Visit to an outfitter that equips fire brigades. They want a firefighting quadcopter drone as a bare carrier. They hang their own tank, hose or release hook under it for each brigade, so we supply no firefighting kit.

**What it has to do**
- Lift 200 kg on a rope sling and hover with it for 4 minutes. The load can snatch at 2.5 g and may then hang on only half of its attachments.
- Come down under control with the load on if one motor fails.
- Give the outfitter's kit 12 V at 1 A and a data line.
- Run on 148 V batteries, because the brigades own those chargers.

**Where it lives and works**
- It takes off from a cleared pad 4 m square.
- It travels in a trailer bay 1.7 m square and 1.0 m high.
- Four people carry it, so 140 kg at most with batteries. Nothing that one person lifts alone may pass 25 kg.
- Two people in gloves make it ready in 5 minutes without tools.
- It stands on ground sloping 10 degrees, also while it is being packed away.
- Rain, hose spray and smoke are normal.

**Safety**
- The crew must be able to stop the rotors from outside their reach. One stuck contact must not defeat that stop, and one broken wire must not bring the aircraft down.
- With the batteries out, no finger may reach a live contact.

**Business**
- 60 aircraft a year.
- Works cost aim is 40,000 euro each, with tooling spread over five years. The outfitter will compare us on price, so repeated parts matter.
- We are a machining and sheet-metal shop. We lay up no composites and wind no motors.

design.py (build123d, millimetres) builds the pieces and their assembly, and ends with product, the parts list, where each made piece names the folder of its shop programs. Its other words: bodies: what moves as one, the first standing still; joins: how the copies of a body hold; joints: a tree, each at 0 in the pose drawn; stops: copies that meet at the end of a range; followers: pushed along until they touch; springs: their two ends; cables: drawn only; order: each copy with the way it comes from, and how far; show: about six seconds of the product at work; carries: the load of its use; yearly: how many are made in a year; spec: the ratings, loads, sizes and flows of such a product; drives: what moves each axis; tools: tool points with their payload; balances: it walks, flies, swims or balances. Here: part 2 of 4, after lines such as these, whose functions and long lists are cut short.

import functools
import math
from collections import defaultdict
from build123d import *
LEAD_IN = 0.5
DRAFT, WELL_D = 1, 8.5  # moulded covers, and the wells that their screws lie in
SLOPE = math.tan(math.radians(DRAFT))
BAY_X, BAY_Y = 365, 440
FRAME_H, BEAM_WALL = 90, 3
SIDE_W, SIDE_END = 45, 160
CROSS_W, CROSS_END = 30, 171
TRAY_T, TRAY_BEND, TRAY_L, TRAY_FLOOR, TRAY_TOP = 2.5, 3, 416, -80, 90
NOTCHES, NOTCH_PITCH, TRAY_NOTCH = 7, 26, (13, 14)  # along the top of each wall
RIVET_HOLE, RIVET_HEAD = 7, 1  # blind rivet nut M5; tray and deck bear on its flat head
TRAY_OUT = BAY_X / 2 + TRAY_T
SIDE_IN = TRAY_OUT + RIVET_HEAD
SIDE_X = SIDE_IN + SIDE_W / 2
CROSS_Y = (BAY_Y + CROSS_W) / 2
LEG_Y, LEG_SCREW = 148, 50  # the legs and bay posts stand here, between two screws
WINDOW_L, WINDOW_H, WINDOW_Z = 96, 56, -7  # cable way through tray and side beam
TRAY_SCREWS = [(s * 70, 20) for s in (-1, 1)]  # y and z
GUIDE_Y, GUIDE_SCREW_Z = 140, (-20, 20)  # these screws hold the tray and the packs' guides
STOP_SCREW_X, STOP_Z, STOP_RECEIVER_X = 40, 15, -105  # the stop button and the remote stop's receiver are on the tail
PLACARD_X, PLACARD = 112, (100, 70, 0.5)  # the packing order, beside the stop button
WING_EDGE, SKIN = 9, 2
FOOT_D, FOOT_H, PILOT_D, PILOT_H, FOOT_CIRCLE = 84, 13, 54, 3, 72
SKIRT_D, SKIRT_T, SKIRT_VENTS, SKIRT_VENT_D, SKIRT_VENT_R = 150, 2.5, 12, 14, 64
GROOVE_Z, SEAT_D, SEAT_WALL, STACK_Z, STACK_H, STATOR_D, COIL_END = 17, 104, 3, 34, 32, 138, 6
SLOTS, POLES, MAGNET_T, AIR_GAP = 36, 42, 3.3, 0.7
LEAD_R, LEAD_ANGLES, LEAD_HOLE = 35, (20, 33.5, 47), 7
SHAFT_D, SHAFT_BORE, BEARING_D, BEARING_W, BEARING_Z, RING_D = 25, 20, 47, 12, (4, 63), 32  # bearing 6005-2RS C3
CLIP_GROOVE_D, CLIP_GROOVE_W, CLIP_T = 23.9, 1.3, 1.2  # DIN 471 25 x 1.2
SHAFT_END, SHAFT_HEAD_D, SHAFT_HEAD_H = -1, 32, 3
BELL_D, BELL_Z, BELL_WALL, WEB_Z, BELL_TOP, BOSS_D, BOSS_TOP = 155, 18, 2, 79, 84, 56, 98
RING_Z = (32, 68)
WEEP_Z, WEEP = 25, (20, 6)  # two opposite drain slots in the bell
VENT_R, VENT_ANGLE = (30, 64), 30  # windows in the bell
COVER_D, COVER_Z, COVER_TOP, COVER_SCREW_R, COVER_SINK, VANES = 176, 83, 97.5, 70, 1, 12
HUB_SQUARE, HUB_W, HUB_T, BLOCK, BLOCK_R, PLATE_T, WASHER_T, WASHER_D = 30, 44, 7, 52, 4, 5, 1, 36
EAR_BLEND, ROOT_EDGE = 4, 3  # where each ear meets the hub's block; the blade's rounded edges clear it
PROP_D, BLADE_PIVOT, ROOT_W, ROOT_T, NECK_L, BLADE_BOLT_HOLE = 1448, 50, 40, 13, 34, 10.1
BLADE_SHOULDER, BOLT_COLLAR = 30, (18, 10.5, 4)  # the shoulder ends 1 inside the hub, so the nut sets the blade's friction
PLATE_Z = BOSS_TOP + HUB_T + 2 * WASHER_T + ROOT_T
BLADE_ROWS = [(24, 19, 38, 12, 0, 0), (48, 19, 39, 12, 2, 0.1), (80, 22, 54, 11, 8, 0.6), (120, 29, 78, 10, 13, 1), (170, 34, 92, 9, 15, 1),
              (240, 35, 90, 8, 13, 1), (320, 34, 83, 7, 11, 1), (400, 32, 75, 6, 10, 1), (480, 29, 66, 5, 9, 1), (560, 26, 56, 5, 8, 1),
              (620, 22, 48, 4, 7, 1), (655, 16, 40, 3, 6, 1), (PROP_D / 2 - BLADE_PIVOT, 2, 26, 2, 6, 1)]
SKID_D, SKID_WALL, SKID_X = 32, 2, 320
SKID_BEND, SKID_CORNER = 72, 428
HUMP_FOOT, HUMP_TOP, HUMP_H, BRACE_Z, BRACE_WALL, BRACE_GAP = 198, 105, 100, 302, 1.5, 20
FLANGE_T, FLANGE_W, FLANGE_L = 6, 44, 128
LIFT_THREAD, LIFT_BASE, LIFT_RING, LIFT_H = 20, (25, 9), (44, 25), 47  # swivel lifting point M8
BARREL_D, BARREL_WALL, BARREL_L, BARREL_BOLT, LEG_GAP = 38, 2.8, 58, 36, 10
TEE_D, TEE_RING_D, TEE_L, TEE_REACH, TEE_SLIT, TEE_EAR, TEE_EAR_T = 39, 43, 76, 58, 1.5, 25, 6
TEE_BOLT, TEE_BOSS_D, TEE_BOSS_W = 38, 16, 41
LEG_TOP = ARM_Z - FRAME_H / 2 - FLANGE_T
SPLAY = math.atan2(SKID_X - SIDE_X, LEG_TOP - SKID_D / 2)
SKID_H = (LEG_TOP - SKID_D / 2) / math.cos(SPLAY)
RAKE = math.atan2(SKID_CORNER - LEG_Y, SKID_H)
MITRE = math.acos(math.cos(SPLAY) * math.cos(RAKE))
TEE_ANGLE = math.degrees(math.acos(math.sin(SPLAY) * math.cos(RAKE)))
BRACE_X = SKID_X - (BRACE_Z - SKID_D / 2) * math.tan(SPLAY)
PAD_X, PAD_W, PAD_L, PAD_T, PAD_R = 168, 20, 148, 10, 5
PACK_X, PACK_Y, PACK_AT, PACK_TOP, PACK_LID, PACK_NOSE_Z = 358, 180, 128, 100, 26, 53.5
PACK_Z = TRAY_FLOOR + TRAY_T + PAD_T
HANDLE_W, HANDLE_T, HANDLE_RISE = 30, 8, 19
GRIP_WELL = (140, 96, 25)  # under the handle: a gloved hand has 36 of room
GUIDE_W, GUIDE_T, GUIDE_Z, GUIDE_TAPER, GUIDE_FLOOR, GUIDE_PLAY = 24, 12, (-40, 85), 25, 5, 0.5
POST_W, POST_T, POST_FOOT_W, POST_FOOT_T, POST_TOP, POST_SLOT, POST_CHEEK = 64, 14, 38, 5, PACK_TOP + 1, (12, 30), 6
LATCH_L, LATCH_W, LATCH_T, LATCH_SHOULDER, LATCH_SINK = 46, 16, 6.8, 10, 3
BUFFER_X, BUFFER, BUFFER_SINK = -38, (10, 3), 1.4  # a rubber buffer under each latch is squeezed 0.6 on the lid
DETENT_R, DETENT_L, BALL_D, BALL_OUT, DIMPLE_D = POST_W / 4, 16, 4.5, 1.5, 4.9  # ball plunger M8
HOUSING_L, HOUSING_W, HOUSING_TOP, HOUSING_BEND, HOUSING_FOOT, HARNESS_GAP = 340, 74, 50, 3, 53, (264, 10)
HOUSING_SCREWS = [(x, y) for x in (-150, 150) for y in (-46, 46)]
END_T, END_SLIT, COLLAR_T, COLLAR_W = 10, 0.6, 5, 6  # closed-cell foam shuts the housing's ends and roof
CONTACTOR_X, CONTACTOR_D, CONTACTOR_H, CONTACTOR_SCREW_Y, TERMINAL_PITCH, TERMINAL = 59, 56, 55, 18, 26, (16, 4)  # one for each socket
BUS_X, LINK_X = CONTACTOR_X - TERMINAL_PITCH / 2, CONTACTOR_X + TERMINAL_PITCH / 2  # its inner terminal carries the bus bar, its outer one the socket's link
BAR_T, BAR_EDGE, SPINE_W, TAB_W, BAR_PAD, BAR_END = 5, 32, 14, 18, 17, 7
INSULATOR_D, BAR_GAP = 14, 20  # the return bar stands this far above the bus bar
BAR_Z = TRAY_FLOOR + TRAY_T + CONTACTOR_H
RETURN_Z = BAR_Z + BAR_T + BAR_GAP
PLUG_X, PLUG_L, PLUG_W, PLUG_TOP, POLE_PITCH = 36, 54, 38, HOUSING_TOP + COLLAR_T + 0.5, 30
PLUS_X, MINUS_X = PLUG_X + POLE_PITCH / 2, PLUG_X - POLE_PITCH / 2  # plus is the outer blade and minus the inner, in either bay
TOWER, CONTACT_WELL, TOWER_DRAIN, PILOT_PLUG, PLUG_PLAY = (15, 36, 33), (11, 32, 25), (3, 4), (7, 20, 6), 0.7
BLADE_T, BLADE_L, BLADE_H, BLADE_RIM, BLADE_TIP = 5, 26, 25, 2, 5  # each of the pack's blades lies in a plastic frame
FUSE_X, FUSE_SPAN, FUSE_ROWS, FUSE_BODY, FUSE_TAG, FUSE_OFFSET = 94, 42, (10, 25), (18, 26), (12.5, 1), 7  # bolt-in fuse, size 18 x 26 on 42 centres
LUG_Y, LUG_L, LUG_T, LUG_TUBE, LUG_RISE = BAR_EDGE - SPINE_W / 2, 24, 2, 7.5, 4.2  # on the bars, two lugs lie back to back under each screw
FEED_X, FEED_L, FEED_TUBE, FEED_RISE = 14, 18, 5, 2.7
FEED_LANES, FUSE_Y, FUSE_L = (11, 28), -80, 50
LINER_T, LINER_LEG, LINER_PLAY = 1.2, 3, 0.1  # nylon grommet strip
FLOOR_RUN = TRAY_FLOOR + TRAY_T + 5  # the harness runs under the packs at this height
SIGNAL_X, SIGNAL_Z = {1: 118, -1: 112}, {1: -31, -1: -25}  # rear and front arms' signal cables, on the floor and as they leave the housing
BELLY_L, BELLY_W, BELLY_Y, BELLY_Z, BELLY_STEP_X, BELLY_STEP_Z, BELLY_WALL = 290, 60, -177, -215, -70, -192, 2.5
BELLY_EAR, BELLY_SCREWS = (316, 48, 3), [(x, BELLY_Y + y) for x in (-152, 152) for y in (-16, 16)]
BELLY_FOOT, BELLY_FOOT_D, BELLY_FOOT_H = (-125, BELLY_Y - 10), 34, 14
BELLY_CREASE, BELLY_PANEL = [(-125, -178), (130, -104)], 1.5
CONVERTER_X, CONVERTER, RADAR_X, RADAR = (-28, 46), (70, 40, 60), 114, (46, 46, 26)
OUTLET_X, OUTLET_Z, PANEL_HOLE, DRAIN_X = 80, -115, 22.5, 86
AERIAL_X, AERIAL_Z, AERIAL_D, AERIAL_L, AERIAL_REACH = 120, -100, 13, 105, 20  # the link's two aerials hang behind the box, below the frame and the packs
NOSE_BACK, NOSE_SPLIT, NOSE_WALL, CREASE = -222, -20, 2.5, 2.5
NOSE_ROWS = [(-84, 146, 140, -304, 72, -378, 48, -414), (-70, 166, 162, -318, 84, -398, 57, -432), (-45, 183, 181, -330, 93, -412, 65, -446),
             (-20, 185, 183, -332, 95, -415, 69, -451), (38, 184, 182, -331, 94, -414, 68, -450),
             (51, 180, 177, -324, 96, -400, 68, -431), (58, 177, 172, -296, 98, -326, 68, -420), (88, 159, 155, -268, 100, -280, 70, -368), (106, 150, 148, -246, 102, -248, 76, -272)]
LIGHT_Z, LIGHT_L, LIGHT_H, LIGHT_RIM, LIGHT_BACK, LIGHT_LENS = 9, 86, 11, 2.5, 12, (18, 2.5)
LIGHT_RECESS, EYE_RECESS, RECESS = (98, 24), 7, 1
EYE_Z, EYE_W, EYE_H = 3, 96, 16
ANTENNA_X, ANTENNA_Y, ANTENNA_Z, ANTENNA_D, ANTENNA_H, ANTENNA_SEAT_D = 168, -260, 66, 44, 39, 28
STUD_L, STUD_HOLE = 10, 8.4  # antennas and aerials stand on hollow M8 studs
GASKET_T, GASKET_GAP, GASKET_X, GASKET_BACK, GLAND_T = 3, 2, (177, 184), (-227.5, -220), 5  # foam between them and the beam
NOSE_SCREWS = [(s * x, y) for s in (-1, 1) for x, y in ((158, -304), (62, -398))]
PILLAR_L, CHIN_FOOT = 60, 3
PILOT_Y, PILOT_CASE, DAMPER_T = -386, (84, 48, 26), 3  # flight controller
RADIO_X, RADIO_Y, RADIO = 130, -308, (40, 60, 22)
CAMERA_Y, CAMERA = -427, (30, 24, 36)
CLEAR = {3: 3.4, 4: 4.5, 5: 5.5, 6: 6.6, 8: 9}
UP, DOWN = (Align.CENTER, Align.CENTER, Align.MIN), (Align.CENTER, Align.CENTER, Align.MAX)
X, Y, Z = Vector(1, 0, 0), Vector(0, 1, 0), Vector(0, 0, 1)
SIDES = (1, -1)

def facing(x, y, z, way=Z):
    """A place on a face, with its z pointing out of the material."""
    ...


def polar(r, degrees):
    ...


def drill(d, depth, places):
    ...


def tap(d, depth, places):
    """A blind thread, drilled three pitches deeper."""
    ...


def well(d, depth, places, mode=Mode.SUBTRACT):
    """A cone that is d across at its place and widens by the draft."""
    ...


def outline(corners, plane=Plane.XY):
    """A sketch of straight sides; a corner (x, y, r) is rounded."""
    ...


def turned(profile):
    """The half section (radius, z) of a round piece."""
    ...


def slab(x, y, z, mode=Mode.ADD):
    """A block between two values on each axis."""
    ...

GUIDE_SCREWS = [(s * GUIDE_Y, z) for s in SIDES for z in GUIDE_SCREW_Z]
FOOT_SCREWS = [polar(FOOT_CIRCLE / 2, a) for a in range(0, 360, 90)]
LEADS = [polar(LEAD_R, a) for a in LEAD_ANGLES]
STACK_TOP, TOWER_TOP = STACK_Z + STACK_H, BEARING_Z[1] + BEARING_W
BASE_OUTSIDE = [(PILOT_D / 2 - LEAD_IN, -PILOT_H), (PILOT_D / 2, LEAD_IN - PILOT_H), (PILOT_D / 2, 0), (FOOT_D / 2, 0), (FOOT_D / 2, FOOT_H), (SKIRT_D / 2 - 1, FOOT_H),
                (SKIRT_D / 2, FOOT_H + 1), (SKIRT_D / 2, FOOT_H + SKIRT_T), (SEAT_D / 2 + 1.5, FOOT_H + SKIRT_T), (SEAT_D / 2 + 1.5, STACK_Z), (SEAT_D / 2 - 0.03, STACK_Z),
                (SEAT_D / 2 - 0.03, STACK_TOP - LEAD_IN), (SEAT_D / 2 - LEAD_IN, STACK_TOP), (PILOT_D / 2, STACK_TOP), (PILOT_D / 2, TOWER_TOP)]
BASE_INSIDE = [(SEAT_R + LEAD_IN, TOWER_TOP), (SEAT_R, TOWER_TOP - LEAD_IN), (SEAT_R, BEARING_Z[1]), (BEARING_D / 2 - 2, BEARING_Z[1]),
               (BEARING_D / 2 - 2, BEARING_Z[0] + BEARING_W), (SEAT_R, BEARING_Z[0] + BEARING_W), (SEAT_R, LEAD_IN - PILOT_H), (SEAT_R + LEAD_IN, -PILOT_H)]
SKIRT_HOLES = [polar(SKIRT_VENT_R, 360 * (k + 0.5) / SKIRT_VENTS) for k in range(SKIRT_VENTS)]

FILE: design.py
def make_motor_base():
    with BuildPart() as base:
        revolve(turned(BASE_OUTSIDE + BASE_INSIDE), Axis.Z)
        with BuildSketch(Plane.XY.offset(GROOVE_Z)):
            Circle(SEAT_D / 2 - SEAT_WALL)
            Circle(PILOT_D / 2, mode=Mode.SUBTRACT)
        extrude(amount=STACK_TOP, mode=Mode.SUBTRACT)
        drill(CLEAR[6], GROOVE_Z, [facing(x, y, GROOVE_Z) for x, y in FOOT_SCREWS])
        drill(LEAD_HOLE, GROOVE_Z, [facing(x, y, GROOVE_Z) for x, y in LEADS])
        drill(SKIRT_VENT_D, GROOVE_Z, [facing(x, y, GROOVE_Z) for x, y in SKIRT_HOLES])
    return base.part


def make_stator():
    """Bonded stack of silicon steel with a coil on each tooth."""
    yoke, tips = SEAT_D / 2 + 4.5, STATOR_D / 2 - 2
    with BuildPart() as stator:
        with BuildSketch(Plane.XY.offset(STACK_Z)):
            Circle(STATOR_D / 2)
            Circle(SEAT_D / 2, mode=Mode.SUBTRACT)
            with PolarLocations(yoke + 1, SLOTS, start_angle=180 / SLOTS):
                Rectangle(STATOR_D / 2 - yoke, 1.6, align=(Align.MIN, Align.CENTER), mode=Mode.SUBTRACT)
        extrude(amount=STACK_H)
        with Locations((0, 0, STACK_Z + STACK_H / 2)):
            with PolarLocations((yoke + tips) / 2, SLOTS):
                Box(tips - yoke - 1, 8, STACK_H + 2 * COIL_END)
    return stator.part


def make_magnet_ring():
    inside = STATOR_D / 2 + AIR_GAP
    with BuildPart() as ring:
        with BuildSketch(Plane.XY.offset(RING_Z[0])):
            Circle(RING_R - 0.03)
            Circle(inside + MAGNET_T, mode=Mode.SUBTRACT)
            with PolarLocations(inside, POLES):
                Rectangle(MAGNET_T + 0.5, 8.5, align=(Align.MIN, Align.CENTER))
        extrude(amount=RING_Z[1] - RING_Z[0])
    return ring.part


BELL_BORE, BELL_PRESS, SHAFT_SEAT = 26, 0.07, SHAFT_D + 0.01  # the press outlasts 100 deg C; k6 for bearing 6005
RING_R, RING_PILOT, RING_BOND = BELL_D / 2 - BELL_WALL, 4, 0.12  # a land centres the magnet ring; below it the glue is thick enough to follow the bell's heat
BELL_OUTSIDE = [(BELL_D / 2, BELL_Z), (BELL_D / 2, BELL_TOP - LEAD_IN), (BELL_D / 2 - LEAD_IN, BELL_TOP), (BOSS_D / 2, BELL_TOP), (BOSS_D / 2, BOSS_TOP - LEAD_IN), (BOSS_D / 2 - LEAD_IN, BOSS_TOP)]
BELL_INSIDE = [(BELL_BORE / 2 + LEAD_IN, BOSS_TOP), (BELL_BORE / 2, BOSS_TOP - LEAD_IN), (BELL_BORE / 2, WEB_Z), (RING_R - 1, WEB_Z), (RING_R - 1, RING_Z[1]), (RING_R, RING_Z[1]),
               (RING_R, RING_Z[1] - RING_PILOT), (RING_R + RING_BOND, RING_Z[1] - RING_PILOT - 1), (RING_R + RING_BOND, BELL_Z + LEAD_IN), (RING_R + RING_BOND + LEAD_IN, BELL_Z)]
HUB_SCREWS = [(x * HUB_SQUARE / 2, y * HUB_SQUARE / 2) for x in SIDES for y in SIDES]
COVER_SCREWS = [polar(COVER_SCREW_R, a) for a in range(45, 360, 90)]


def make_motor_bell():
    with BuildPart() as bell:
        revolve(turned(BELL_OUTSIDE + BELL_INSIDE), Axis.Z)
        with BuildSketch(Plane.XY.offset(WEB_Z)) as windows:  # air way, and the driver's way to the foot screws
            for a in range(0, 360, 90):
                Polygon((0, 0), polar(BELL_D, a - VENT_ANGLE), polar(BELL_D, a + VENT_ANGLE), align=None)
            Circle(VENT_R[1], mode=Mode.INTERSECT)
            Circle(VENT_R[0], mode=Mode.SUBTRACT)
            fillet(windows.vertices(), 6)
        extrude(amount=BELL_TOP - WEB_Z, mode=Mode.SUBTRACT)
        drill(6, BOSS_TOP - WEB_Z, [facing(x, y, BOSS_TOP) for x, y in HUB_SCREWS])
        drill(4, BELL_TOP - WEB_Z, [facing(x, y, BELL_TOP) for x, y in COVER_SCREWS])
        with BuildSketch(Plane.YZ):
            with Locations((0, WEEP_Z)):
                SlotOverall(*WEEP)
        extrude(amount=BELL_D, both=True, mode=Mode.SUBTRACT)
    return bell.part


SHAFT_TOP, CLIP_Z = BOSS_TOP + SHAFT_HEAD_H, BEARING_Z[0] - CLIP_GROOVE_W
SHAFT_WAIST_D, SHAFT_WAIST_Z = 24.6, (BEARING_Z[0] + BEARING_W + 2, BEARING_Z[1] - 2)  # relieved between the bearings
SHAFT_PROFILE = [(SHAFT_BORE / 2, SHAFT_END), (SHAFT_D / 2 - LEAD_IN, SHAFT_END), (SHAFT_SEAT / 2, SHAFT_END + LEAD_IN), (SHAFT_SEAT / 2, CLIP_Z), (CLIP_GROOVE_D / 2, CLIP_Z),
                 (CLIP_GROOVE_D / 2, BEARING_Z[0]), (SHAFT_SEAT / 2, BEARING_Z[0]), (SHAFT_SEAT / 2, SHAFT_WAIST_Z[0]), (SHAFT_WAIST_D / 2, SHAFT_WAIST_Z[0]),
                 (SHAFT_WAIST_D / 2, SHAFT_WAIST_Z[1]), (SHAFT_SEAT / 2, SHAFT_WAIST_Z[1]), (SHAFT_SEAT / 2, WEB_Z + LEAD_IN),
                 ((BELL_BORE + BELL_PRESS) / 2, WEB_Z + 2), ((BELL_BORE + BELL_PRESS) / 2, BOSS_TOP), (SHAFT_HEAD_D / 2, BOSS_TOP),
                 (SHAFT_HEAD_D / 2, SHAFT_TOP - LEAD_IN), (SHAFT_HEAD_D / 2 - LEAD_IN, SHAFT_TOP), (SHAFT_BORE / 2, SHAFT_TOP)]


def make_motor_shaft():
    with BuildPart() as shaft:
        revolve(turned(SHAFT_PROFILE), Axis.Z)
    return shaft.part


def ring(outside, bore, height):
    with BuildPart() as part:
        with BuildSketch():
            Circle(outside / 2)
            Circle(bore / 2, mode=Mode.SUBTRACT)
        extrude(amount=height)
    return part.part


SPACER = (RING_D - 1, SHAFT_D + 0.1, WEB_Z - TOWER_TOP)  # faced to suit each motor, so that the circlip goes in without float
SLEEVE = (RING_D - 2, SHAFT_D + 0.2, BEARING_Z[1] - BEARING_Z[0] - BEARING_W)


def make_rotor_spacer():
    return ring(*SPACER)


def make_bearing_sleeve():
    """Stands between the inner rings. The lower ring is backed up while the shaft is pressed in, so no force crosses the balls."""
    return ring(*SLEEVE)


def make_bearing_inner():
    return ring(RING_D, SHAFT_D, BEARING_W)


def make_bearing_outer():
    return ring(BEARING_D, RING_D + 0.1, BEARING_W)


def make_circlip():
    inner, lug, back, wide, gap = CLIP_GROOVE_D / 2, 4.4, 3, 4, 4.2
    across = (gap + wide) / 2
    with BuildPart() as clip:
        with BuildSketch():
            with Locations((0, 0.2 * back)):
                Circle(inner + 0.8 * back)
            with Locations((-across, -0.6 * inner), (across, -0.6 * inner)):
                Rectangle(wide, inner + lug, align=(Align.CENTER, Align.MAX))
            Circle(inner + lug, mode=Mode.INTERSECT)
            Circle(inner, mode=Mode.SUBTRACT)
            Rectangle(gap, inner + 2 * lug, align=(Align.CENTER, Align.MAX), mode=Mode.SUBTRACT)
            with Locations(*[(s * across, -math.sqrt((inner + lug - 2) ** 2 - across**2)) for s in SIDES]):
                Circle(1, mode=Mode.SUBTRACT)
        extrude(amount=CLIP_T)
    return clip.part


def make_cooling_cover():
    """A centrifugal fan: it draws air through the stator and the bell's windows, and throws it out under its rim."""
    r, under = COVER_D / 2, COVER_TOP - SKIN
    with BuildPart() as cover:
        revolve(turned([(BOSS_D / 2 + 0.4, COVER_TOP), (r - 3.3, COVER_TOP), (r - 0.3, COVER_TOP - 3), (r, COVER_Z), (r - SKIN, COVER_Z), (r - SKIN - 0.3, COVER_TOP - 4),
                        (r - 4.3, under), (BOSS_D / 2 + 0.4, under)]), Axis.Z)
        vane = outline([(-0.6, BELL_TOP), (0.6, BELL_TOP), (0.8, under + 0.3), (-0.8, under + 0.3)], Plane.YZ.offset(VENT_R[0] + 6))
        with BuildPart(mode=Mode.PRIVATE) as fin:
            extrude(vane, amount=r - VENT_R[0] - 7.5)
            extrude(outline([(VENT_R[0] + 6, under + 1), (VENT_R[0] + 10, BELL_TOP), (r - 1.5, BELL_TOP), (r - 1.5, COVER_TOP - 3.5), (r - 4, under + 1)], Plane.XZ), amount=1, both=True, mode=Mode.INTERSECT)
        with PolarLocations(0, VANES, start_angle=180 / VANES):
            add(fin.part)
        well(10.5, under - BELL_TOP + 0.3, [facing(x, y, BELL_TOP, -Z) for x, y in COVER_SCREWS], Mode.ADD)
        screws = [facing(x, y, COVER_TOP) for x, y in COVER_SCREWS]
        well(CLEAR[4] - 0.2, COVER_TOP - BELL_TOP, screws)
        drill(8, COVER_SINK, screws)
        drill(21, COVER_TOP - BELL_TOP, [facing(0, s * BLADE_PIVOT, COVER_TOP) for s in SIDES])
    return cover.part


PIVOTS = [(0, s * BLADE_PIVOT) for s in SIDES]
HUB_BORE = 24
corner = (BLADE_PIVOT - BLOCK / 2 + BLOCK_R, BLOCK / 2 - BLOCK_R)  # the blade's neck stops on the block's corner
BLADE_FOLD = round(180 - math.degrees(math.atan2(corner[1], corner[0]) + math.asin((ROOT_W / 2 + BLOCK_R) / math.hypot(*corner))), 1)


def make_blade_hub():
    with BuildPart() as hub:
        with BuildSketch(Plane.XY.offset(BOSS_TOP)):
            Rectangle(2 * BLOCK, 4 * BLOCK)
        extrude(amount=HUB_T)
        with BuildSketch(Plane.XY.offset(BOSS_TOP)):
            RectangleRounded(BLOCK, BLOCK, BLOCK_R)
        extrude(amount=PLATE_Z - BOSS_TOP)
        fillet(hub.faces().filter_by(Axis.Z).sort_by(Axis.Z)[1].inner_wires()[0].edges(), EAR_BLEND)
        with BuildSketch(Plane.XY.offset(BOSS_TOP)):
            SlotCenterToCenter(2 * BLADE_PIVOT, BLOCK, rotation=90)
        extrude(amount=PLATE_Z - BOSS_TOP, mode=Mode.INTERSECT)
        through = lambda spots: [facing(x, y, PLATE_Z) for x, y in spots]
        drill(HUB_BORE, PLATE_Z, through([(0, 0)]))
        drill(CLEAR[6], PLATE_Z, through(HUB_SCREWS))
        drill(BLADE_BOLT_HOLE, PLATE_Z, through(PIVOTS))
        drill(SHAFT_HEAD_D + 0.06, SHAFT_HEAD_H + 0.5, [facing(0, 0, BOSS_TOP, -Z)])
    return hub.part


def make_clamp_plate():
    with BuildPart() as plate:
        with BuildSketch():
            SlotCenterToCenter(2 * BLADE_PIVOT, HUB_W + 4, rotation=90)
            for d, spots in ((CLEAR[6], HUB_SCREWS), (BLADE_BOLT_HOLE, PIVOTS)):
                with Locations(*spots):
                    Circle(d / 2, mode=Mode.SUBTRACT)
        extrude(amount=PLATE_T)
    return plate.part


def make_blade_washer():
    return ring(WASHER_D, 10.5, WASHER_T)


def make_bolt_collar():
    return ring(*BOLT_COLLAR)


def blade(hand):
    """Spans +x from its pivot, camber up; hand 1 turns anticlockwise seen from above."""
    sections = []
    for x, lead, chord, thick, pitch, foil in BLADE_ROWS:
        points = []
        for k in range(20):
            t = 2 * math.pi * k / 20
            u = (1 - math.cos(t)) / 2
            wing = 5 * (0.2969 * math.sqrt(u) - 0.126 * u - 0.3516 * u**2 + 0.2843 * u**3 - 0.1036 * u**4) + 0.12 * u * abs(math.sin(t))
            half = thick * (foil * wing + (1 - foil) * 0.5 * abs(math.sin(t)) ** 0.6)
            spot = Vector(x, lead - u * chord, math.copysign(half, math.sin(t)) + foil * 0.14 * chord * u * (1 - u)).rotate(Axis.X, pitch)
            points.append((x, hand * spot.Y, spot.Z))
        sections.append(Wire([Edge.make_spline(points, periodic=True, parameters=list(range(21)))]))
    with BuildPart() as part:
        with BuildSketch():
            Circle(ROOT_W / 2)
            Rectangle(NECK_L, ROOT_W, align=(Align.MIN, Align.CENTER))
        extrude(amount=ROOT_T / 2, both=True)
        fillet(part.edges().filter_by(Plane.XY).filter_by_position(Axis.X, -ROOT_W, NECK_L - 1), ROOT_EDGE)
        Cylinder(BLADE_BOLT_HOLE / 2, ROOT_T, mode=Mode.SUBTRACT)
        add(Solid.make_loft(sections))
    return part.part


def make_blade_ccw():
    return blade(1)


def make_blade_cw():
    return blade(-1)


# ================================================================ Landing gear
SKID = Pos(SKID_X, 0, SKID_D / 2) * Rot(0, -math.degrees(SPLAY), 0)
leg_end = (LEG_Y + LEG_GAP * math.sin(RAKE), SKID_H - LEG_GAP * math.cos(RAKE))
skid_half = [leg_end, (SKID_CORNER, 0), (HUMP_FOOT, 0), (HUMP_TOP, HUMP_H)]
SKID_PATH = [Vector(0, -y, z) for y, z in skid_half] + [Vector(0, y, z) for y, z in skid_half[::-1]]


def leg_way(sx, sy):
    """Up along the leg at that corner."""
    return Vector(-sx * math.sin(SPLAY) * math.cos(RAKE), -sy * math.sin(RAKE), math.cos(SPLAY) * math.cos(RAKE))


def barrel_place(sx, sy):
    up = leg_way(sx, sy)
    return Location(Plane((sx * SIDE_X, sy * LEG_Y, LEG_TOP), x_dir=Z - up * up.Z, z_dir=up))


BARREL_HOLE = facing(0, BARREL_D / 2, -BARREL_BOLT, Y)
SKID_HOLES = [SKID.inverse() * barrel_place(1, s) * BARREL_HOLE for s in SIDES]


def make_skid():
    with BuildPart() as skid:
        with BuildLine() as path:
            FilletPolyline(*SKID_PATH, radius=SKID_BEND)
        with BuildSketch(Plane(SKID_PATH[0], x_dir=X, z_dir=SKID_PATH[1] - SKID_PATH[0])):
            Circle(SKID_D / 2)
            Circle(SKID_D / 2 - SKID_WALL, mode=Mode.SUBTRACT)
        sweep(path=path.wire())
        drill(CLEAR[6], BARREL_D, SKID_HOLES)
    return skid.part


BRACE_L = round(2 * (BRACE_X - BRACE_GAP))
BRACE_HOLES = [facing(0, SKID_D / 2, s * (BRACE_X - TEE_BOLT), Y) for s in SIDES]


def make_brace():
    with BuildPart() as brace:
        Cylinder(SKID_D / 2, BRACE_L)
        Cylinder(SKID_D / 2 - BRACE_WALL, BRACE_L, mode=Mode.SUBTRACT)
        drill(CLEAR[6], SKID_D, BRACE_HOLES)
    return brace.part


def make_leg_barrel():
    with BuildPart() as barrel:
        with BuildSketch(Plane.XY.offset(-BARREL_L)):
            Circle(BARREL_D / 2)
            Circle(BARREL_D / 2 - BARREL_WALL, mode=Mode.SUBTRACT)
        extrude(amount=BARREL_L + BARREL_D)
        split(bisect_by=Plane((0, 0, 0), z_dir=(math.sin(MITRE), 0, math.cos(MITRE))), keep=Keep.BOTTOM)
        drill(CLEAR[6], BARREL_D, [BARREL_HOLE])
    return barrel.part


HEAD_ROOM = 16  # clears the head of the beam's middle screw


def make_leg_flange():
    with BuildPart() as flange:
        with BuildSketch():
            RectangleRounded(FLANGE_W, FLANGE_L, 10)
        extrude(amount=-FLANGE_T)
        drill(CLEAR[8], FLANGE_T, [facing(0, s * LEG_SCREW, 0) for s in SIDES])
        drill(HEAD_ROOM, FLANGE_T, [Location()])
    return flange.part


def make_payload_eye():
    """Screws through the leg's flange and the beam into the corner socket, so the sling bends no bracket. Its ring turns into the pull."""
    outside, inside = LIFT_RING
    with BuildPart() as eye:
        Cylinder(4, LIFT_THREAD, align=DOWN)
        Cylinder(LIFT_BASE[0] / 2, LIFT_BASE[1], align=UP)
        with Locations(facing(0, 0, LIFT_H - outside / 2, Y)):
            Torus((outside + inside) / 4, (outside - inside) / 4)
    return eye.part


brace_way = Vector(math.sin(math.radians(TEE_ANGLE)), 0, math.cos(math.radians(TEE_ANGLE)))
brace_under = Y.cross(brace_way)
TEE_EARS = [(Z * s * 20, -X) for s in SIDES] + [(brace_way * (TEE_REACH - 10), brace_under)]  # a point of the sleeve's axis, and the way out to the screw
TEE_SCREWS = [root + way * TEE_EAR for root, way in TEE_EARS]
TEE_BOSSES = [facing(*(brace_way * TEE_BOLT + Y * s * TEE_BOSS_W / 2), s * Y) for s in SIDES]


def make_brace_tee():
    """The leg runs along z, the brace toward +x. Both sleeves are slit, and screws draw the slits shut; a bolt through the brace takes its pull."""
    half = [(TEE_D / 2, TEE_L / 2 - 10), (TEE_RING_D / 2, TEE_L / 2 - 8), (TEE_RING_D / 2, TEE_L / 2 - 1), (TEE_RING_D / 2 - 1, TEE_L / 2), (0, TEE_L / 2)]
    with BuildPart() as tee:
        revolve(turned(half + [(r, -z) for r, z in half[::-1]]), Axis.Z)
        with Locations(facing(0, 0, 0, brace_way)):
            Cylinder(TEE_D / 2 - 0.5, TEE_REACH, align=UP)
        for root, way in TEE_EARS:
            with BuildSketch(Plane(root + way * (TEE_EAR - 6), x_dir=way, z_dir=Y)):
                SlotCenterToCenter(12, 13)
            extrude(amount=TEE_EAR_T, both=True)
        with Locations(TEE_BOSSES[0]):
            Cylinder(TEE_BOSS_D / 2, TEE_BOSS_W, align=DOWN)
        drill(CLEAR[6], TEE_BOSS_W, TEE_BOSSES[:1])
        Cylinder(SKID_D / 2, 2 * TEE_L, mode=Mode.SUBTRACT)
        drill(SKID_D, TEE_REACH, [facing(*brace_way * (BRACE_GAP - 0.5), -brace_way)])
        slab((-TEE_REACH, 0), (-TEE_SLIT / 2, TEE_SLIT / 2), (-TEE_L, TEE_L), Mode.SUBTRACT)
        with Locations(Plane(brace_way * (BRACE_GAP + 8), x_dir=brace_way, z_dir=brace_under)):
            Box(TEE_REACH, TEE_SLIT, TEE_D, align=(Align.MIN, Align.CENTER, Align.MIN), mode=Mode.SUBTRACT)
        drill(CLEAR[4], 2 * TEE_EAR_T, [facing(*(p + Y * TEE_EAR_T), Y) for p in TEE_SCREWS])
    return tee.part


# ================================================================ Battery bay and power
FUSE_YS = [s * y for s in SIDES for y in FUSE_ROWS]
INSULATORS = [(s * (FUSE_X + FUSE_SPAN), y) for s in SIDES for y in FUSE_YS]  # one under each fuse's outer tag
CONTACTOR_SCREWS = [(sx * CONTACTOR_X, sy * CONTACTOR_SCREW_Y) for sx in SIDES for sy in SIDES]
# x, y, length, width
TRAY_WINDOWS = [(0, BELLY_Y, 244, 42)] + [(x, 125, 46, 140) for x in (-62, 0, 62)] + [(s * 64, -92, 42, 90) for s in SIDES]
WALL_WINDOWS = [(0, WINDOW_Z, WINDOW_L, WINDOW_H)] + [(s * 92, -17, 56, 42) for s in SIDES]
WALL_NOTCHES = [(n - (NOTCHES - 1) / 2) * NOTCH_PITCH for n in range(NOTCHES)]
TRAY_HOLES = [(CLEAR[6], INSULATORS), (CLEAR[5], CONTACTOR_SCREWS), (CLEAR[4], HOUSING_SCREWS + BELLY_SCREWS)]


def make_battery_tray():
    outer, floor = TRAY_BEND + TRAY_T, TRAY_FLOOR + TRAY_T
    half = [(TRAY_OUT, TRAY_FLOOR, outer), (TRAY_OUT, TRAY_TOP), (BAY_X / 2, TRAY_TOP), (BAY_X / 2, floor, TRAY_BEND)]
    with BuildPart() as tray:
        extrude(outline(half + [(-c[0], *c[1:]) for c in half[::-1]], Plane.XZ), amount=TRAY_L / 2, both=True)
        fillet(tray.edges().filter_by(Axis.X).group_by(Axis.Z)[-1], 25)
        with BuildSketch(Plane.XY.offset(TRAY_FLOOR)):
            for x, y, length, width in TRAY_WINDOWS:
                with Locations((x, y)):
                    RectangleRounded(length, width, 8)
        extrude(amount=TRAY_T, mode=Mode.SUBTRACT)
        with BuildSketch(Plane.YZ):
            for y, z, length, height in WALL_WINDOWS:
                with Locations((y, z)):
                    RectangleRounded(length, height, 8)
            with Locations(*[(y, TRAY_TOP) for y in WALL_NOTCHES]):
                RectangleRounded(TRAY_NOTCH[0], 2 * TRAY_NOTCH[1], 3)
        extrude(amount=SIDE_IN, both=True, mode=Mode.SUBTRACT)
        drill(CLEAR[5], 2 * SIDE_IN, [facing(SIDE_IN, y, z, X) for y, z in TRAY_SCREWS + GUIDE_SCREWS])
        for d, spots in TRAY_HOLES:
            drill(d, TRAY_T, [facing(x, y, floor) for x, y in spots])
    return tray.part


def pad(length, width, thick):
    with BuildPart() as part:
        with BuildSketch():
            RectangleRounded(length, width, PAD_R)
        extrude(amount=thick)
    return part.part


def liner(length, width, radius, panel):
    """A U of grommet strip laid round the cut edge of a window that cables pass. The panel lies under z = 0."""
    with BuildPart() as part:  # the slits that let its legs follow the corners are left out
        for grow, z, height in ((LINER_LEG, LINER_PLAY, LINER_T), (-LINER_PLAY, LINER_PLAY, -panel - 2 * LINER_PLAY), (LINER_LEG, -panel - LINER_PLAY, -LINER_T)):
            with BuildSketch(Plane.XY.offset(z)):
                RectangleRounded(length + 2 * grow, width + 2 * grow, radius + grow)
                RectangleRounded(length - 2 * LINER_T, width - 2 * LINER_T, radius - LINER_T, mode=Mode.SUBTRACT)
            extrude(amount=height)
        slab((0, length), (-1, 1), (-2 * panel, panel), Mode.SUBTRACT)  # its ends meet here
    return part.part


def make_beam_liner():
    return liner(WINDOW_L, WINDOW_H, 8, TRAY_T + RIVET_HEAD + BEAM_WALL)


def make_floor_liner():
    return liner(*TRAY_WINDOWS[0][2:], 8, TRAY_T)


def make_battery_pad():
    return pad(PAD_W, PAD_L, PAD_T)


def make_pack_guide():
    """A rail on the tray's wall, which lies at x = 0. Its tapered top finds the groove in the pack's end long before the blades meet."""
    with BuildPart() as guide:
        for z, share in ((GUIDE_Z[0], 1), (GUIDE_Z[1] - GUIDE_TAPER, 1), (GUIDE_Z[1], 0.5)):
            with BuildSketch(Plane.XY.offset(z)):
                Rectangle(GUIDE_T * share, GUIDE_W * share, align=(Align.MAX, Align.CENTER))
        loft(ruled=True)
        screws = [facing(-GUIDE_T, 0, z, -X) for z in GUIDE_SCREW_Z]
        drill(CLEAR[5], GUIDE_T, screws)
        drill(11, GUIDE_T - GUIDE_FLOOR, screws)
    return guide.part


POST_H = POST_TOP - FRAME_H / 2
CHEEK_Y = -LATCH_W / 2 - 0.1  # the latch stops on this face, shut and open
POST_X = SIDE_IN - SIDE_X + POST_T / 2  # the upright's middle, from the beam's


def make_bay_post():
    with BuildPart() as post:
        with BuildSketch():
            with Locations(((POST_FOOT_W - SIDE_W) / 2, 0)):
                RectangleRounded(POST_FOOT_W, 2 * LEG_SCREW + 22, 8)
        extrude(amount=POST_FOOT_T)
        with BuildSketch():
            with Locations((POST_X, 0)):
                RectangleRounded(POST_T, POST_W, 5)
        extrude(amount=POST_H + POST_CHEEK)
        chamfer(post.edges().group_by(Axis.Z)[-1], 1.5)
        slab((-SIDE_W, SIDE_W), (CHEEK_Y, POST_W), (POST_H, POST_H + POST_CHEEK), Mode.SUBTRACT)
        with BuildSketch(Plane.YZ.offset(POST_X)):
            with Locations(*[(s * POST_W / 4, POST_H / 2) for s in SIDES]):
                SlotOverall(POST_SLOT[1], POST_SLOT[0], rotation=90)
        extrude(amount=POST_T / 2, both=True, mode=Mode.SUBTRACT)
        drill(CLEAR[8], POST_FOOT_T, [facing(0, s * LEG_SCREW, POST_FOOT_T) for s in SIDES])
        drill(HEAD_ROOM, POST_FOOT_T, [facing(0, 0, POST_FOOT_T)])
        drill(8.1, LATCH_SINK, [facing(POST_X, 0, POST_H)])
        tap(6, 13, [facing(POST_X, 0, POST_H - LATCH_SINK)])
        drill(8, POST_H / 2, [facing(POST_X, DETENT_R, POST_H)])
        drill(6.8, POST_H, [facing(POST_X, DETENT_R, POST_H)])  # the ball plunger is set from below
    return post.part


DIMPLES = [(0, DETENT_R), (-DETENT_R, 0)]  # shut, open

def make_pack_latch():
    """Turns a quarter. Its two straight edges stop on the post's cheek, and the ball drops into a dimple at each end."""
    w, wing = LATCH_W / 2, DETENT_R + 6
    with BuildPart() as latch:
        extrude(outline([(w, -w, w), (w, wing, 5), (-10, wing, 8), (w - 10 - wing, w, 8), (-LATCH_L, w, 7), (-LATCH_L, -w, 7)]), amount=LATCH_T)
        chamfer(latch.edges().group_by(Axis.Z)[-1], 0.8)
        drill(8.1, LATCH_T, [facing(0, 0, LATCH_T)])
        drill(BUFFER[0] + 0.2, BUFFER_SINK, [facing(BUFFER_X, 0, 0, -Z)])
        with Locations(*DIMPLES):
            Cone(DIMPLE_D / 2, 0, DIMPLE_D / 2, align=UP, mode=Mode.SUBTRACT)
    return latch.part


def make_latch_buffer():
    with BuildPart() as buffer:
        Cone(BUFFER[0] / 2 - 0.8, BUFFER[0] / 2, BUFFER[1], align=DOWN)
    return buffer.part


def make_detent_body():
    r = BALL_D / 2
    with BuildPart() as body:
        revolve(turned([(0, -10), (r + 0.05, -10), (r + 0.05, -0.3), (r - 0.03, -0.3), (r - 0.03, 0), (3.4, 0), (4, -0.6), (4, 0.6 - DETENT_L), (3.4, -DETENT_L), (0, -DETENT_L)]), Axis.Z)
        slab((-4, 4), (-0.6, 0.6), (-DETENT_L, 1.5 - DETENT_L), Mode.SUBTRACT)
    return body.part


def make_detent_ball():
    with BuildPart() as ball:
        with Locations((0, 0, BALL_OUT - BALL_D / 2)):
            Sphere(BALL_D / 2)
    return ball.part


POLES_X = [PLUG_X - x for x in (PLUS_X, MINUS_X)]
POCKET_TOP = PLUG_TOP + TOWER[2] + 1
PACK_PLUG_AT = Pos(-PLUG_X, PACK_AT, -PACK_Z)  # on the pack: the socket's middle, with the airframe's heights


def make_battery_pack():
    """Smart pack with a ribbed lid, a handle over a drained well, and a guide groove in each end. Its nose reaches over the power housing, and plugs in from above.
    Each blade stands in a pocket, in a plastic frame whose tip leads it; the gaps beside it are too narrow for a finger."""
    top, nose = PACK_TOP - PACK_Z, PACK_NOSE_Z - PACK_Z
    with BuildPart() as pack:
        with BuildSketch():
            RectangleRounded(PACK_X - 2, PACK_Y - 2, 12)
        extrude(amount=top - PACK_LID)
        with BuildSketch(Plane.XY.offset(top - PACK_LID)):
            RectangleRounded(PACK_X, PACK_Y, 13)
        extrude(amount=PACK_LID)
        chamfer(pack.edges().group_by(Axis.Z)[-1], 3)
        slab((12 - PACK_X / 2, -3), (PACK_Y / 2 - 5, PACK_AT + HOUSING_W / 2 - 2), (nose, top - 4))
        with Locations((0, 0, top)):
            with GridLocations(16, 104, 17, 2):
                Box(7, 52, 6, mode=Mode.SUBTRACT)
        with BuildSketch(Plane.XY.offset(top)):
            RectangleRounded(*GRIP_WELL[:2], 15)
        extrude(amount=-GRIP_WELL[2], mode=Mode.SUBTRACT)
        drill(6, PACK_Y / 2, [facing(0, -PACK_Y / 2, top - GRIP_WELL[2] + 2, -Y)])
        over, under = top + HANDLE_RISE, top + HANDLE_RISE - HANDLE_T
        arch = [(125, top - 1), (85, over, 60), (-85, over, 60), (-125, top - 1), (-100, top - 1), (-75, under, 30), (75, under, 30), (100, top - 1)]
        extrude(outline(arch, Plane.XZ), amount=HANDLE_W / 2, both=True)
        fillet(pack.faces().filter_by(Axis.Z).filter_by_position(Axis.Z, under - 0.1, over + 0.1).edges().filter_by(Axis.X), 3)
        drill(18, 2, [facing(150, -45, top)])  # its button is sunk here
        for s in SIDES:
            floor, half = BAY_X / 2 - GUIDE_T - GUIDE_PLAY, GUIDE_W / 2 + GUIDE_PLAY
            slab((s * floor, s * PACK_X), (PACK_AT - GUIDE_Y - half, PACK_AT - GUIDE_Y + half), (0, GUIDE_Z[1] + 3 - PACK_Z), Mode.SUBTRACT)
        with BuildSketch(PACK_PLUG_AT * Pos(0, 0, PLUG_TOP + 1)):
            RectangleRounded(PLUG_L + 3, PLUG_W + 3, 5)
        extrude(amount=PACK_NOSE_Z - PLUG_TOP - 1, mode=Mode.SUBTRACT)
        with Locations(PACK_PLUG_AT * Pos(0, 0, PLUG_TOP + 1)):
            Box(PILOT_PLUG[0] + 2 * PLUG_PLAY, PILOT_PLUG[1] + 2 * PLUG_PLAY, PILOT_PLUG[2], align=UP, mode=Mode.SUBTRACT)
        with Locations(*[PACK_PLUG_AT * Pos(x, 0, POCKET_TOP) for x in POLES_X]):
            Box(TOWER[0] + 2 * PLUG_PLAY, TOWER[1] + 2 * PLUG_PLAY, TOWER[2], align=DOWN, mode=Mode.SUBTRACT)
            Box(BLADE_T, BLADE_L + 2 * BLADE_RIM, BLADE_H + BLADE_TIP, align=DOWN)
            Box(BLADE_T, BLADE_L, BLADE_H, align=DOWN, mode=Mode.SUBTRACT)
        tips = POCKET_TOP - BLADE_H - BLADE_TIP - PACK_Z
        chamfer(pack.edges().filter_by_position(Axis.Z, tips - 0.1, tips + 0.1).filter_by_position(Axis.Y, PACK_Y / 2, PACK_Y), 1.5)
    return pack.part


def make_pack_blade():
    with BuildPart() as blade:
        Box(BLADE_T, BLADE_L, BLADE_H, align=DOWN)
    return blade.part


PLUG_H = PLUG_TOP - RETURN_Z - BAR_T


def make_pack_socket():
    """Each contact lies 10 deep behind a slot too narrow for a finger, in a tower that drains onto the housing's roof.
    The slots are wider than the blades by more than the guides' play, so a pack loads only the sprung contacts. The short pilot plug mates last and parts first."""
    with BuildPart() as socket:
        with BuildSketch():
            RectangleRounded(PLUG_L, PLUG_W, 3)
        extrude(amount=PLUG_H)
        with Locations(*[(x, 0, PLUG_H) for x in POLES_X]):
            Box(*TOWER, align=UP)
            Box(*CONTACT_WELL, align=UP, mode=Mode.SUBTRACT)
            Box(BLADE_T + 2 * PLUG_PLAY, BLADE_L + 2 * (BLADE_RIM + PLUG_PLAY), TOWER[2], align=UP, mode=Mode.SUBTRACT)
            Box(TOWER_DRAIN[0], PLUG_W, TOWER_DRAIN[1], align=UP, mode=Mode.SUBTRACT)
        chamfer(socket.edges().group_by(Axis.Z)[-1], 0.8)
        with Locations((0, 0, PLUG_H)):
            Box(*PILOT_PLUG, align=UP)
        drill(2, PILOT_PLUG[2], [facing(0, y, PLUG_H + PILOT_PLUG[2]) for y in (-6, -2, 2, 6)])  # the contactor's coil, and CAN
        drill(8, 14, [facing(x, 0, 0, -Z) for x in POLES_X])
    return socket.part


def make_socket_contact():
    leaf, grip = 0.8, BLADE_T / 2 - 0.1
    half = [(4.5, 0), (4.5, 4), (grip + leaf, 17), (4.8, 23), (4.8 - leaf, 23), (grip, 17), (4.5 - leaf, 4), (4.5 - leaf, leaf)]
    with BuildPart() as contact:
        extrude(outline(half + [(-x, z) for x, z in half[::-1]], Plane.XZ), amount=BLADE_L / 2 - 1, both=True)
    return contact.part


def make_contactor():
    """Normally open. Only the pack in its own socket feeds its coil, so an empty socket is cut off from the bus."""
    with BuildPart() as contactor:
        Cylinder(CONTACTOR_D / 2, CONTACTOR_H - TERMINAL[1], align=UP)
        terminals = [facing(s * TERMINAL_PITCH / 2, 0, CONTACTOR_H) for s in SIDES]
        with Locations(*terminals):
            Cylinder(TERMINAL[0] / 2, TERMINAL[1], align=DOWN)
        drill(8, 13, terminals)
        drill(5, 9, [facing(0, s * CONTACTOR_SCREW_Y, 0, -Z) for s in SIDES])
    return contactor.part


BAR_POSTS = [(sx * BUS_X, sy * LUG_Y) for sx in SIDES for sy in SIDES]  # insulators between the two bars
BUS_THREADS = [(FEED_X, LUG_Y)] + [(s * FUSE_X, y) for s in SIDES for y in FUSE_YS]
RETURN_THREADS = [(0, -LUG_Y)] + [(sx * LINK_X, sy * LUG_Y) for sx in SIDES for sy in SIDES]


def bar_blank(spines, end, rungs, pole_x):
    """Spines along x on those sides, and rungs (x, width) across; the M8 screws pass the rungs at pole_x."""
    with BuildPart() as blank:
        with BuildSketch() as plan:
            with Locations(*[(0, s * LUG_Y) for s in spines]):
                Rectangle(2 * end, SPINE_W)
            for x, width in rungs:
                with Locations(*[(s * x, 0) for s in SIDES]):
                    Rectangle(width, 2 * BAR_EDGE)
            fillet(plan.vertices(), 2.5)
        extrude(amount=BAR_T)
        drill(CLEAR[8], BAR_T, [facing(s * pole_x, 0, BAR_T) for s in SIDES])
        drill(CLEAR[6], BAR_T, [facing(x, y, BAR_T) for x, y in BAR_POSTS])
    return blank.part


BUS_PLAN = ((1,), FUSE_X + BAR_END, [(BUS_X, TAB_W), (FUSE_X + BAR_END - BAR_PAD / 2, BAR_PAD)], BUS_X)
RETURN_PLAN = (SIDES, LINK_X + BAR_END, [(MINUS_X, TAB_W)], MINUS_X)


def bar(plan, threads):
    with BuildPart() as part:
        add(bar_blank(*plan))
        drill(6, BAR_T, [facing(x, y, BAR_T) for x, y in threads])
    return part.part


def make_bus_bar():
    """Lies on both contactors, and carries four fuses at each end."""
    return bar(BUS_PLAN, BUS_THREADS)


def make_return_bar():
    """Joins the sockets' minus poles; each corner takes one arm's two return cables."""
    return bar(RETURN_PLAN, RETURN_THREADS)


def make_socket_link():
    """From a socket's plus pole to the post on its contactor."""
    with BuildPart() as link:
        with BuildSketch():
            SlotCenterToCenter(LINK_X - PLUS_X, TAB_W + 2)
        extrude(amount=BAR_T)
        drill(CLEAR[8], BAR_T, [facing(s * (LINK_X - PLUS_X) / 2, 0, BAR_T) for s in SIDES])
    return link.part


LINK_POST = (TERMINAL[0], CLEAR[8], RETURN_Z - BAR_Z)


def make_link_post():
    return ring(*LINK_POST)


def insulator(high, deep):
    r = INSULATOR_D / 2
    with BuildPart() as post:
        revolve(turned([(0, 0), (r, 0), (r, high / 4), (r - 1, high / 3), (r - 1, 2 * high / 3), (r, 3 * high / 4), (r, high), (0, high)]), Axis.Z)
        drill(6, deep, [facing(0, 0, high), facing(0, 0, 0, -Z)])
    return post.part


FUSE_POST, BAR_POST = (CONTACTOR_H + BAR_T, 13), (BAR_GAP, 8)  # height, depth of each thread


def make_insulator():
    return insulator(*FUSE_POST)


def make_bar_insulator():
    return insulator(*BAR_POST)


def make_feeder_fuse():
    """Its tags lie off its axis; every second fuse is turned over, so that four fit side by side."""
    with BuildPart() as fuse:
        with BuildSketch():
            with Locations((FUSE_SPAN / 2, 0)):
                RectangleRounded(FUSE_SPAN + 2 * BAR_END, FUSE_TAG[0], 2)
        extrude(amount=FUSE_TAG[1] / 2, both=True)
        with Locations(facing(FUSE_SPAN / 2, 0, FUSE_OFFSET, X)):
            Cylinder(FUSE_BODY[0] / 2, FUSE_BODY[1])
        drill(6.4, FUSE_TAG[1], [facing(x, 0, FUSE_TAG[1] / 2) for x in (0, FUSE_SPAN)])
    return fuse.part


def lug(length, tube, rise):
    with BuildPart() as part:
        with BuildSketch():
            with Locations((2, 0)):
                SlotOverall(16, 12)
            Circle(3.2, mode=Mode.SUBTRACT)
        extrude(amount=LUG_T)
        with Locations(facing(length, 0, rise, X)):
            Cylinder(tube / 2, length - 7.5, align=DOWN)
    return part.part


def make_cable_lug():
    return lug(LUG_L, LUG_TUBE, LUG_RISE)


def make_feed_lug():
    return lug(FEED_L, FEED_TUBE, FEED_RISE)


def make_fuse_holder():
    return pad(16, FUSE_L, 9)


PLUG_WINDOWS, PLUG_WINDOW = [(s * PLUG_X, 0) for s in SIDES], (PLUG_L + 2, PLUG_W + 2, 4)


def make_power_housing():
    """An insulating hood over the bus bars. The harness passes, and water drains, between its feet."""
    floor, w, inner, outer = TRAY_FLOOR + TRAY_T, HOUSING_W / 2, HOUSING_BEND, HOUSING_BEND + SKIN
    half = [(w, HOUSING_TOP, outer), (w, floor + SKIN, inner), (HOUSING_FOOT, floor + SKIN), (HOUSING_FOOT, floor), (w - SKIN, floor, outer), (w - SKIN, HOUSING_TOP - SKIN, inner)]
    with BuildPart() as housing:
        extrude(outline(half + [(-c[0], *c[1:]) for c in half[::-1]], Plane.YZ), amount=HOUSING_L / 2, both=True)
        with Locations((0, 0, floor)):
            Box(HARNESS_GAP[0], 2 * HOUSING_FOOT, HARNESS_GAP[1], align=UP, mode=Mode.SUBTRACT)
        with BuildSketch(Plane.XY.offset(HOUSING_TOP)):
            with Locations(*PLUG_WINDOWS):
                RectangleRounded(*PLUG_WINDOW)
        extrude(amount=-SKIN, mode=Mode.SUBTRACT)
        drill(CLEAR[4], SKIN, [facing(x, y, floor + SKIN) for x, y in HOUSING_SCREWS])
    return housing.part


PLUS_LEVEL = BAR_Z + BAR_T + FUSE_TAG[1] + LUG_RISE  # of the power cables
MINUS_LEVELS = {s: RETURN_Z + BAR_T + LUG_T + s * LUG_RISE for s in SIDES}


def make_housing_end():
    """Closes the hood's end. Each hole is slit to the lower edge, so the foam slips down over cables that are already screwed on."""
    w, floor, top = HOUSING_W / 2 - SKIN, TRAY_FLOOR + TRAY_T, HOUSING_TOP - SKIN
    pairs = [(s * LUG_Y, *MINUS_LEVELS.values(), 7.6) for s in SIDES] + [(0, *SIGNAL_Z.values(), 4.8)]
    with BuildPart() as end:
        with BuildSketch():
            add(outline([(w, top, HOUSING_BEND), (w, floor), (-w, floor), (-w, top, HOUSING_BEND)]))
            with Locations(*[(y, PLUS_LEVEL) for y in FUSE_YS]):
                Circle(3.8, mode=Mode.SUBTRACT)
                Rectangle(END_SLIT, top - floor, align=(Align.CENTER, Align.MAX), mode=Mode.SUBTRACT)
            for y, a, b, width in pairs:
                with Locations((y, (a + b) / 2)):
                    SlotCenterToCenter(abs(a - b), width, rotation=90, mode=Mode.SUBTRACT)
                    Rectangle(END_SLIT, top - floor, align=(Align.CENTER, Align.MAX), mode=Mode.SUBTRACT)
        extrude(amount=END_T)
    return end.part


def make_socket_collar():
    """Lies on the hood's roof round a socket; the pack's nose squeezes it from 5 to 3.5."""
    with BuildPart() as collar:
        with BuildSketch():
            RectangleRounded(PLUG_L + 2 * COLLAR_W, PLUG_W + 2 * COLLAR_W, 3 + COLLAR_W)
            RectangleRounded(PLUG_L, PLUG_W, 3, mode=Mode.SUBTRACT)
        extrude(amount=COLLAR_T)
    return collar.part


# ================================================================ Underside box and bought boxes
def unit_screws(size):
    return [(s * (size[0] / 2 - 7), 0) for s in SIDES]


def unit_box(size, fins=0):
    """A cased unit with two M3 threads underneath."""
    with BuildPart() as case:
        with BuildSketch():
            RectangleRounded(*size[:2], 3)
        extrude(amount=size[2])
        chamfer(case.edges().group_by(Axis.Z)[-1], 1)
        if fins:
            with Locations((0, 0, size[2])):
                with GridLocations(5, 0, fins, 1):
                    Box(3, size[1], 10, mode=Mode.SUBTRACT)
        drill(3, 7, [facing(x, y, 0, -Z) for x, y in unit_screws(size)])
    return case.part


def make_converter():
    return unit_box(CONVERTER)


def make_radar():
    return unit_box(RADAR)


def make_radio():
    return unit_box(RADIO, 5)


def make_receiver():
    return unit_box(RADIO)


def make_flight_controller():
    return unit_box(PILOT_CASE, 9)


def make_camera():
    with BuildPart() as camera:
        add(unit_box(CAMERA))
        with Locations(facing(0, -CAMERA[1] / 2, EYE_Z - NOSE_SPLIT, -Y)):
            Cylinder(7, 6, align=UP)
    return camera.part


def panel_unit(head, high, thread, depth):
    with BuildPart() as unit:
        revolve(turned([(0, high), (head / 2 - 4, high), (head / 2 - 4, 2), (head / 2, 2), (head / 2, 0), (thread / 2, 0), (thread / 2, -depth), (0, -depth)]), Axis.Z)
    return unit.part


STOP_BOX, STOP_EAR, STOP_WHIP, OUTLET_DEPTH = (56, 48, 34), 3, (10, 120), 16


def stop_box():
    """A sealed box with two ears."""
    with BuildPart() as box:
        with BuildSketch():
            SlotCenterToCenter(2 * STOP_SCREW_X, 18)
        extrude(amount=STOP_EAR)
        with BuildSketch():
            RectangleRounded(*STOP_BOX[:2], 5)
        extrude(amount=STOP_BOX[2])
        drill(CLEAR[5], STOP_EAR, [facing(s * STOP_SCREW_X, 0, STOP_EAR) for s in SIDES])
    return box.part


def make_stop_button():
    """Pressed in, it locks the rotors out while the crew works at the aircraft."""
    top = STOP_BOX[2]
    with BuildPart() as button:
        add(stop_box())
        revolve(turned([(0, top), (13, top), (13, top + 12), (20, top + 12), (20, top + 22, 7), (0, top + 22)]), Axis.Z)
    return button.part


def make_stop_receiver():
    """The emergency stop, worked from a transmitter of its own well outside the discs. Its aerial hangs below the frame."""
    with BuildPart() as receiver:
        add(stop_box())
        with Locations(facing(-15, STOP_BOX[1] / 2, STOP_BOX[2] - 10, Y)):
            Cone(STOP_WHIP[0] / 2 + 1, STOP_WHIP[0] / 2 - 1, STOP_WHIP[1], align=UP)
    return receiver.part


def make_packing_placard():
    return pad(*PLACARD)


def make_payload_socket():
    return panel_unit(28, 12, 22, OUTLET_DEPTH)


BELLY_UNITS = [(x, CONVERTER) for x in CONVERTER_X] + [(RADAR_X, RADAR)]
on_back = lambda x, z: Location(Plane((x, BELLY_Y + BELLY_W / 2 - (TRAY_FLOOR - z) * SLOPE, z), x_dir=X, z_dir=Y - Z * SLOPE))  # its y points down
OUTLET_PLACE, AERIALS = on_back(OUTLET_X, OUTLET_Z), [on_back(s * AERIAL_X, AERIAL_Z) for s in SIDES]
BELLY_PORTS = [(OUTLET_PLACE, PANEL_HOLE)] + [(place, STUD_HOLE) for place in AERIALS]


def make_link_aerial():
    """A dipole on an elbow."""
    with BuildPart() as aerial:
        Cylinder(4, STUD_L, align=DOWN)
        Cylinder(AERIAL_D / 2 + 1.5, AERIAL_REACH + AERIAL_D / 2 + 1.5, align=UP)
        with Locations(facing(0, 0, AERIAL_REACH, Y)):
            Cone(AERIAL_D / 2, AERIAL_D / 2 - 1.5, AERIAL_L, align=UP)
    return aerial.part


def belly_body(inset):
    """The box as a solid; with inset, the room inside it."""
    with BuildPart() as body:
        with BuildSketch(Plane.XY.offset(TRAY_FLOOR)):
            with Locations((0, BELLY_Y)):
                RectangleRounded(BELLY_L - 2 * inset, BELLY_W - 2 * inset, 8 - inset)
        extrude(amount=BELLY_Z + inset - TRAY_FLOOR, taper=DRAFT)
        (x0, z0), (x1, z1) = BELLY_CREASE
        face = Plane((0, BELLY_Y - BELLY_W / 2 + inset, TRAY_FLOOR), x_dir=X, z_dir=-Y - Z * SLOPE)  # the front stands proud above a slanting crease
        panel = [(x0 + inset, 0), (x0 + inset + 2, z0 + inset - TRAY_FLOOR, 4), (x1 - inset - 1, z1 + inset - TRAY_FLOOR, 4), (x1 - inset, 0)]
        extrude(outline(panel, face.offset(-1)), amount=1 + BELLY_PANEL, dir=-Y)
        step = [(-BELLY_L, BELLY_STEP_Z + inset), (BELLY_STEP_X - 8 + 0.6 * inset, BELLY_STEP_Z + inset), (BELLY_STEP_X + 0.6 * inset, BELLY_Z + inset), (-BELLY_L, BELLY_Z + inset)]
        extrude(outline(step, Plane.XZ.offset(-BELLY_Y)), amount=BELLY_W, both=True, mode=Mode.SUBTRACT)
        with Locations((*BELLY_FOOT, BELLY_STEP_Z + inset)):  # breather
            Cone(BELLY_FOOT_D / 2 - 3 - inset, BELLY_FOOT_D / 2 - inset, BELLY_FOOT_H, align=DOWN)
    return body.part


def belly_moulding():
    with BuildPart() as box:
        add(belly_body(0))
        with BuildSketch(Plane.XY.offset(TRAY_FLOOR)):
            with Locations((0, BELLY_Y)):
                RectangleRounded(*BELLY_EAR[:2], 6)
        extrude(amount=-BELLY_EAR[2])
        add(belly_body(BELLY_WALL), mode=Mode.SUBTRACT)
        drill(6, 2 * BELLY_FOOT_H, [facing(*BELLY_FOOT, BELLY_STEP_Z)])
        drill(5, BELLY_WALL, [facing(DRAIN_X, BELLY_Y + s * 15, BELLY_Z, -Z) for s in SIDES])
        drill(CLEAR[4], BELLY_EAR[2], [facing(x, y, TRAY_FLOOR) for x, y in BELLY_SCREWS])
        drill(CLEAR[3], BELLY_WALL, [facing(x + u, BELLY_Y, BELLY_Z, -Z) for x, size in BELLY_UNITS for u, _ in unit_screws(size)])
    return box.part


def make_belly_box():
    with BuildPart() as box:
        add(belly_moulding())
        for place, size in BELLY_PORTS:
            drill(size, BELLY_WALL + 2, [place * Pos(0, 0, 1)])
    return box.part


# ================================================================ Nose
def nose_row(z):
    """The plan at height z."""
    a, b = next((pair for pair in zip(NOSE_ROWS, NOSE_ROWS[1:]) if z <= pair[1][0]), NOSE_ROWS[-2:])
    return [u + (v - u) * (z - a[0]) / (b[0] - a[0]) for u, v in zip(a[1:], b[1:])]


@functools.cache
def nose_body(way, wall):
    """The upper (way 1) or lower half as a solid; with wall, the room inside it. Its facets meet in blended creases."""
    levels = [row[0] for row in NOSE_ROWS[::way] if way * row[0] >= way * NOSE_SPLIT]
    sections = []
    for z in [levels[0], *[crease + way * step for crease in levels[1:-1] for step in (-CREASE, CREASE)], levels[-1]]:
        back, sx, sy, ix, iy, rx, ry = nose_row(z)
        half = [(back - wall, NOSE_BACK - wall - abs(z - NOSE_SPLIT) * SLOPE, 4), (sx - wall, sy + wall / 2, 14), (ix - wall / 2, iy + wall, 8), (rx - wall / 2, ry + wall, 10)]
        sections.append(outline(half + [(-x, y, r) for x, y, r in half[::-1]], Plane.XY.offset(z - way * wall)).outer_wire())
    return Solid.make_loft(sections, ruled=True)


def light_place(side):
    """On the floor of the recess in the shoulder's front face, z outward."""
    def ends(z):
        _, sx, sy, ix, iy, _, _ = nose_row(z)
        return Vector(side * ix, iy, z), Vector(side * sx, sy, z)

    (a, b), (above, _) = ends(LIGHT_Z), ends(LIGHT_Z + 1)
    return Location(Plane((a + b) / 2, x_dir=b - a, z_dir=(b - a).cross(above - a) * side).offset(-RECESS))


BEAM_FRONT, NOTCH_Z = -CROSS_Y - CROSS_W / 2, FLOOR_RUN - 4.5


def beam_room():
    """The cross beam passes through the back of both halves."""
    with BuildPart() as room:
        slab((-BAY_X, BAY_X), (BEAM_FRONT - GASKET_GAP, 0), (-FRAME_H / 2 - GASKET_GAP, FRAME_H / 2 + GASKET_GAP))
        notch = [(HARNESS_GAP[0] / 2, NOTCH_Z, 3), (HARNESS_GAP[0] / 2 + 4, 0)]  # for the harness under it
        extrude(outline(notch + [(-c[0], *c[1:]) for c in notch[::-1]], Plane.XZ), amount=6 - NOSE_BACK)
    return room.part


ANTENNAS = [facing(s * ANTENNA_X, ANTENNA_Y, ANTENNA_Z) for s in SIDES]
PILLARS = [facing(x, y, NOSE_SPLIT + PILLAR_L, -Z) for x, y in NOSE_SCREWS]


def eye(margin):
    half = [(EYE_W / 2 + 2 * margin, EYE_Z + EYE_H / 2 + margin, 2), (EYE_W / 2 - 14 + margin / 2, EYE_Z - EYE_H / 2 - margin, 4)]
    return half + [(-x, z, r) for x, z, r in half[::-1]]
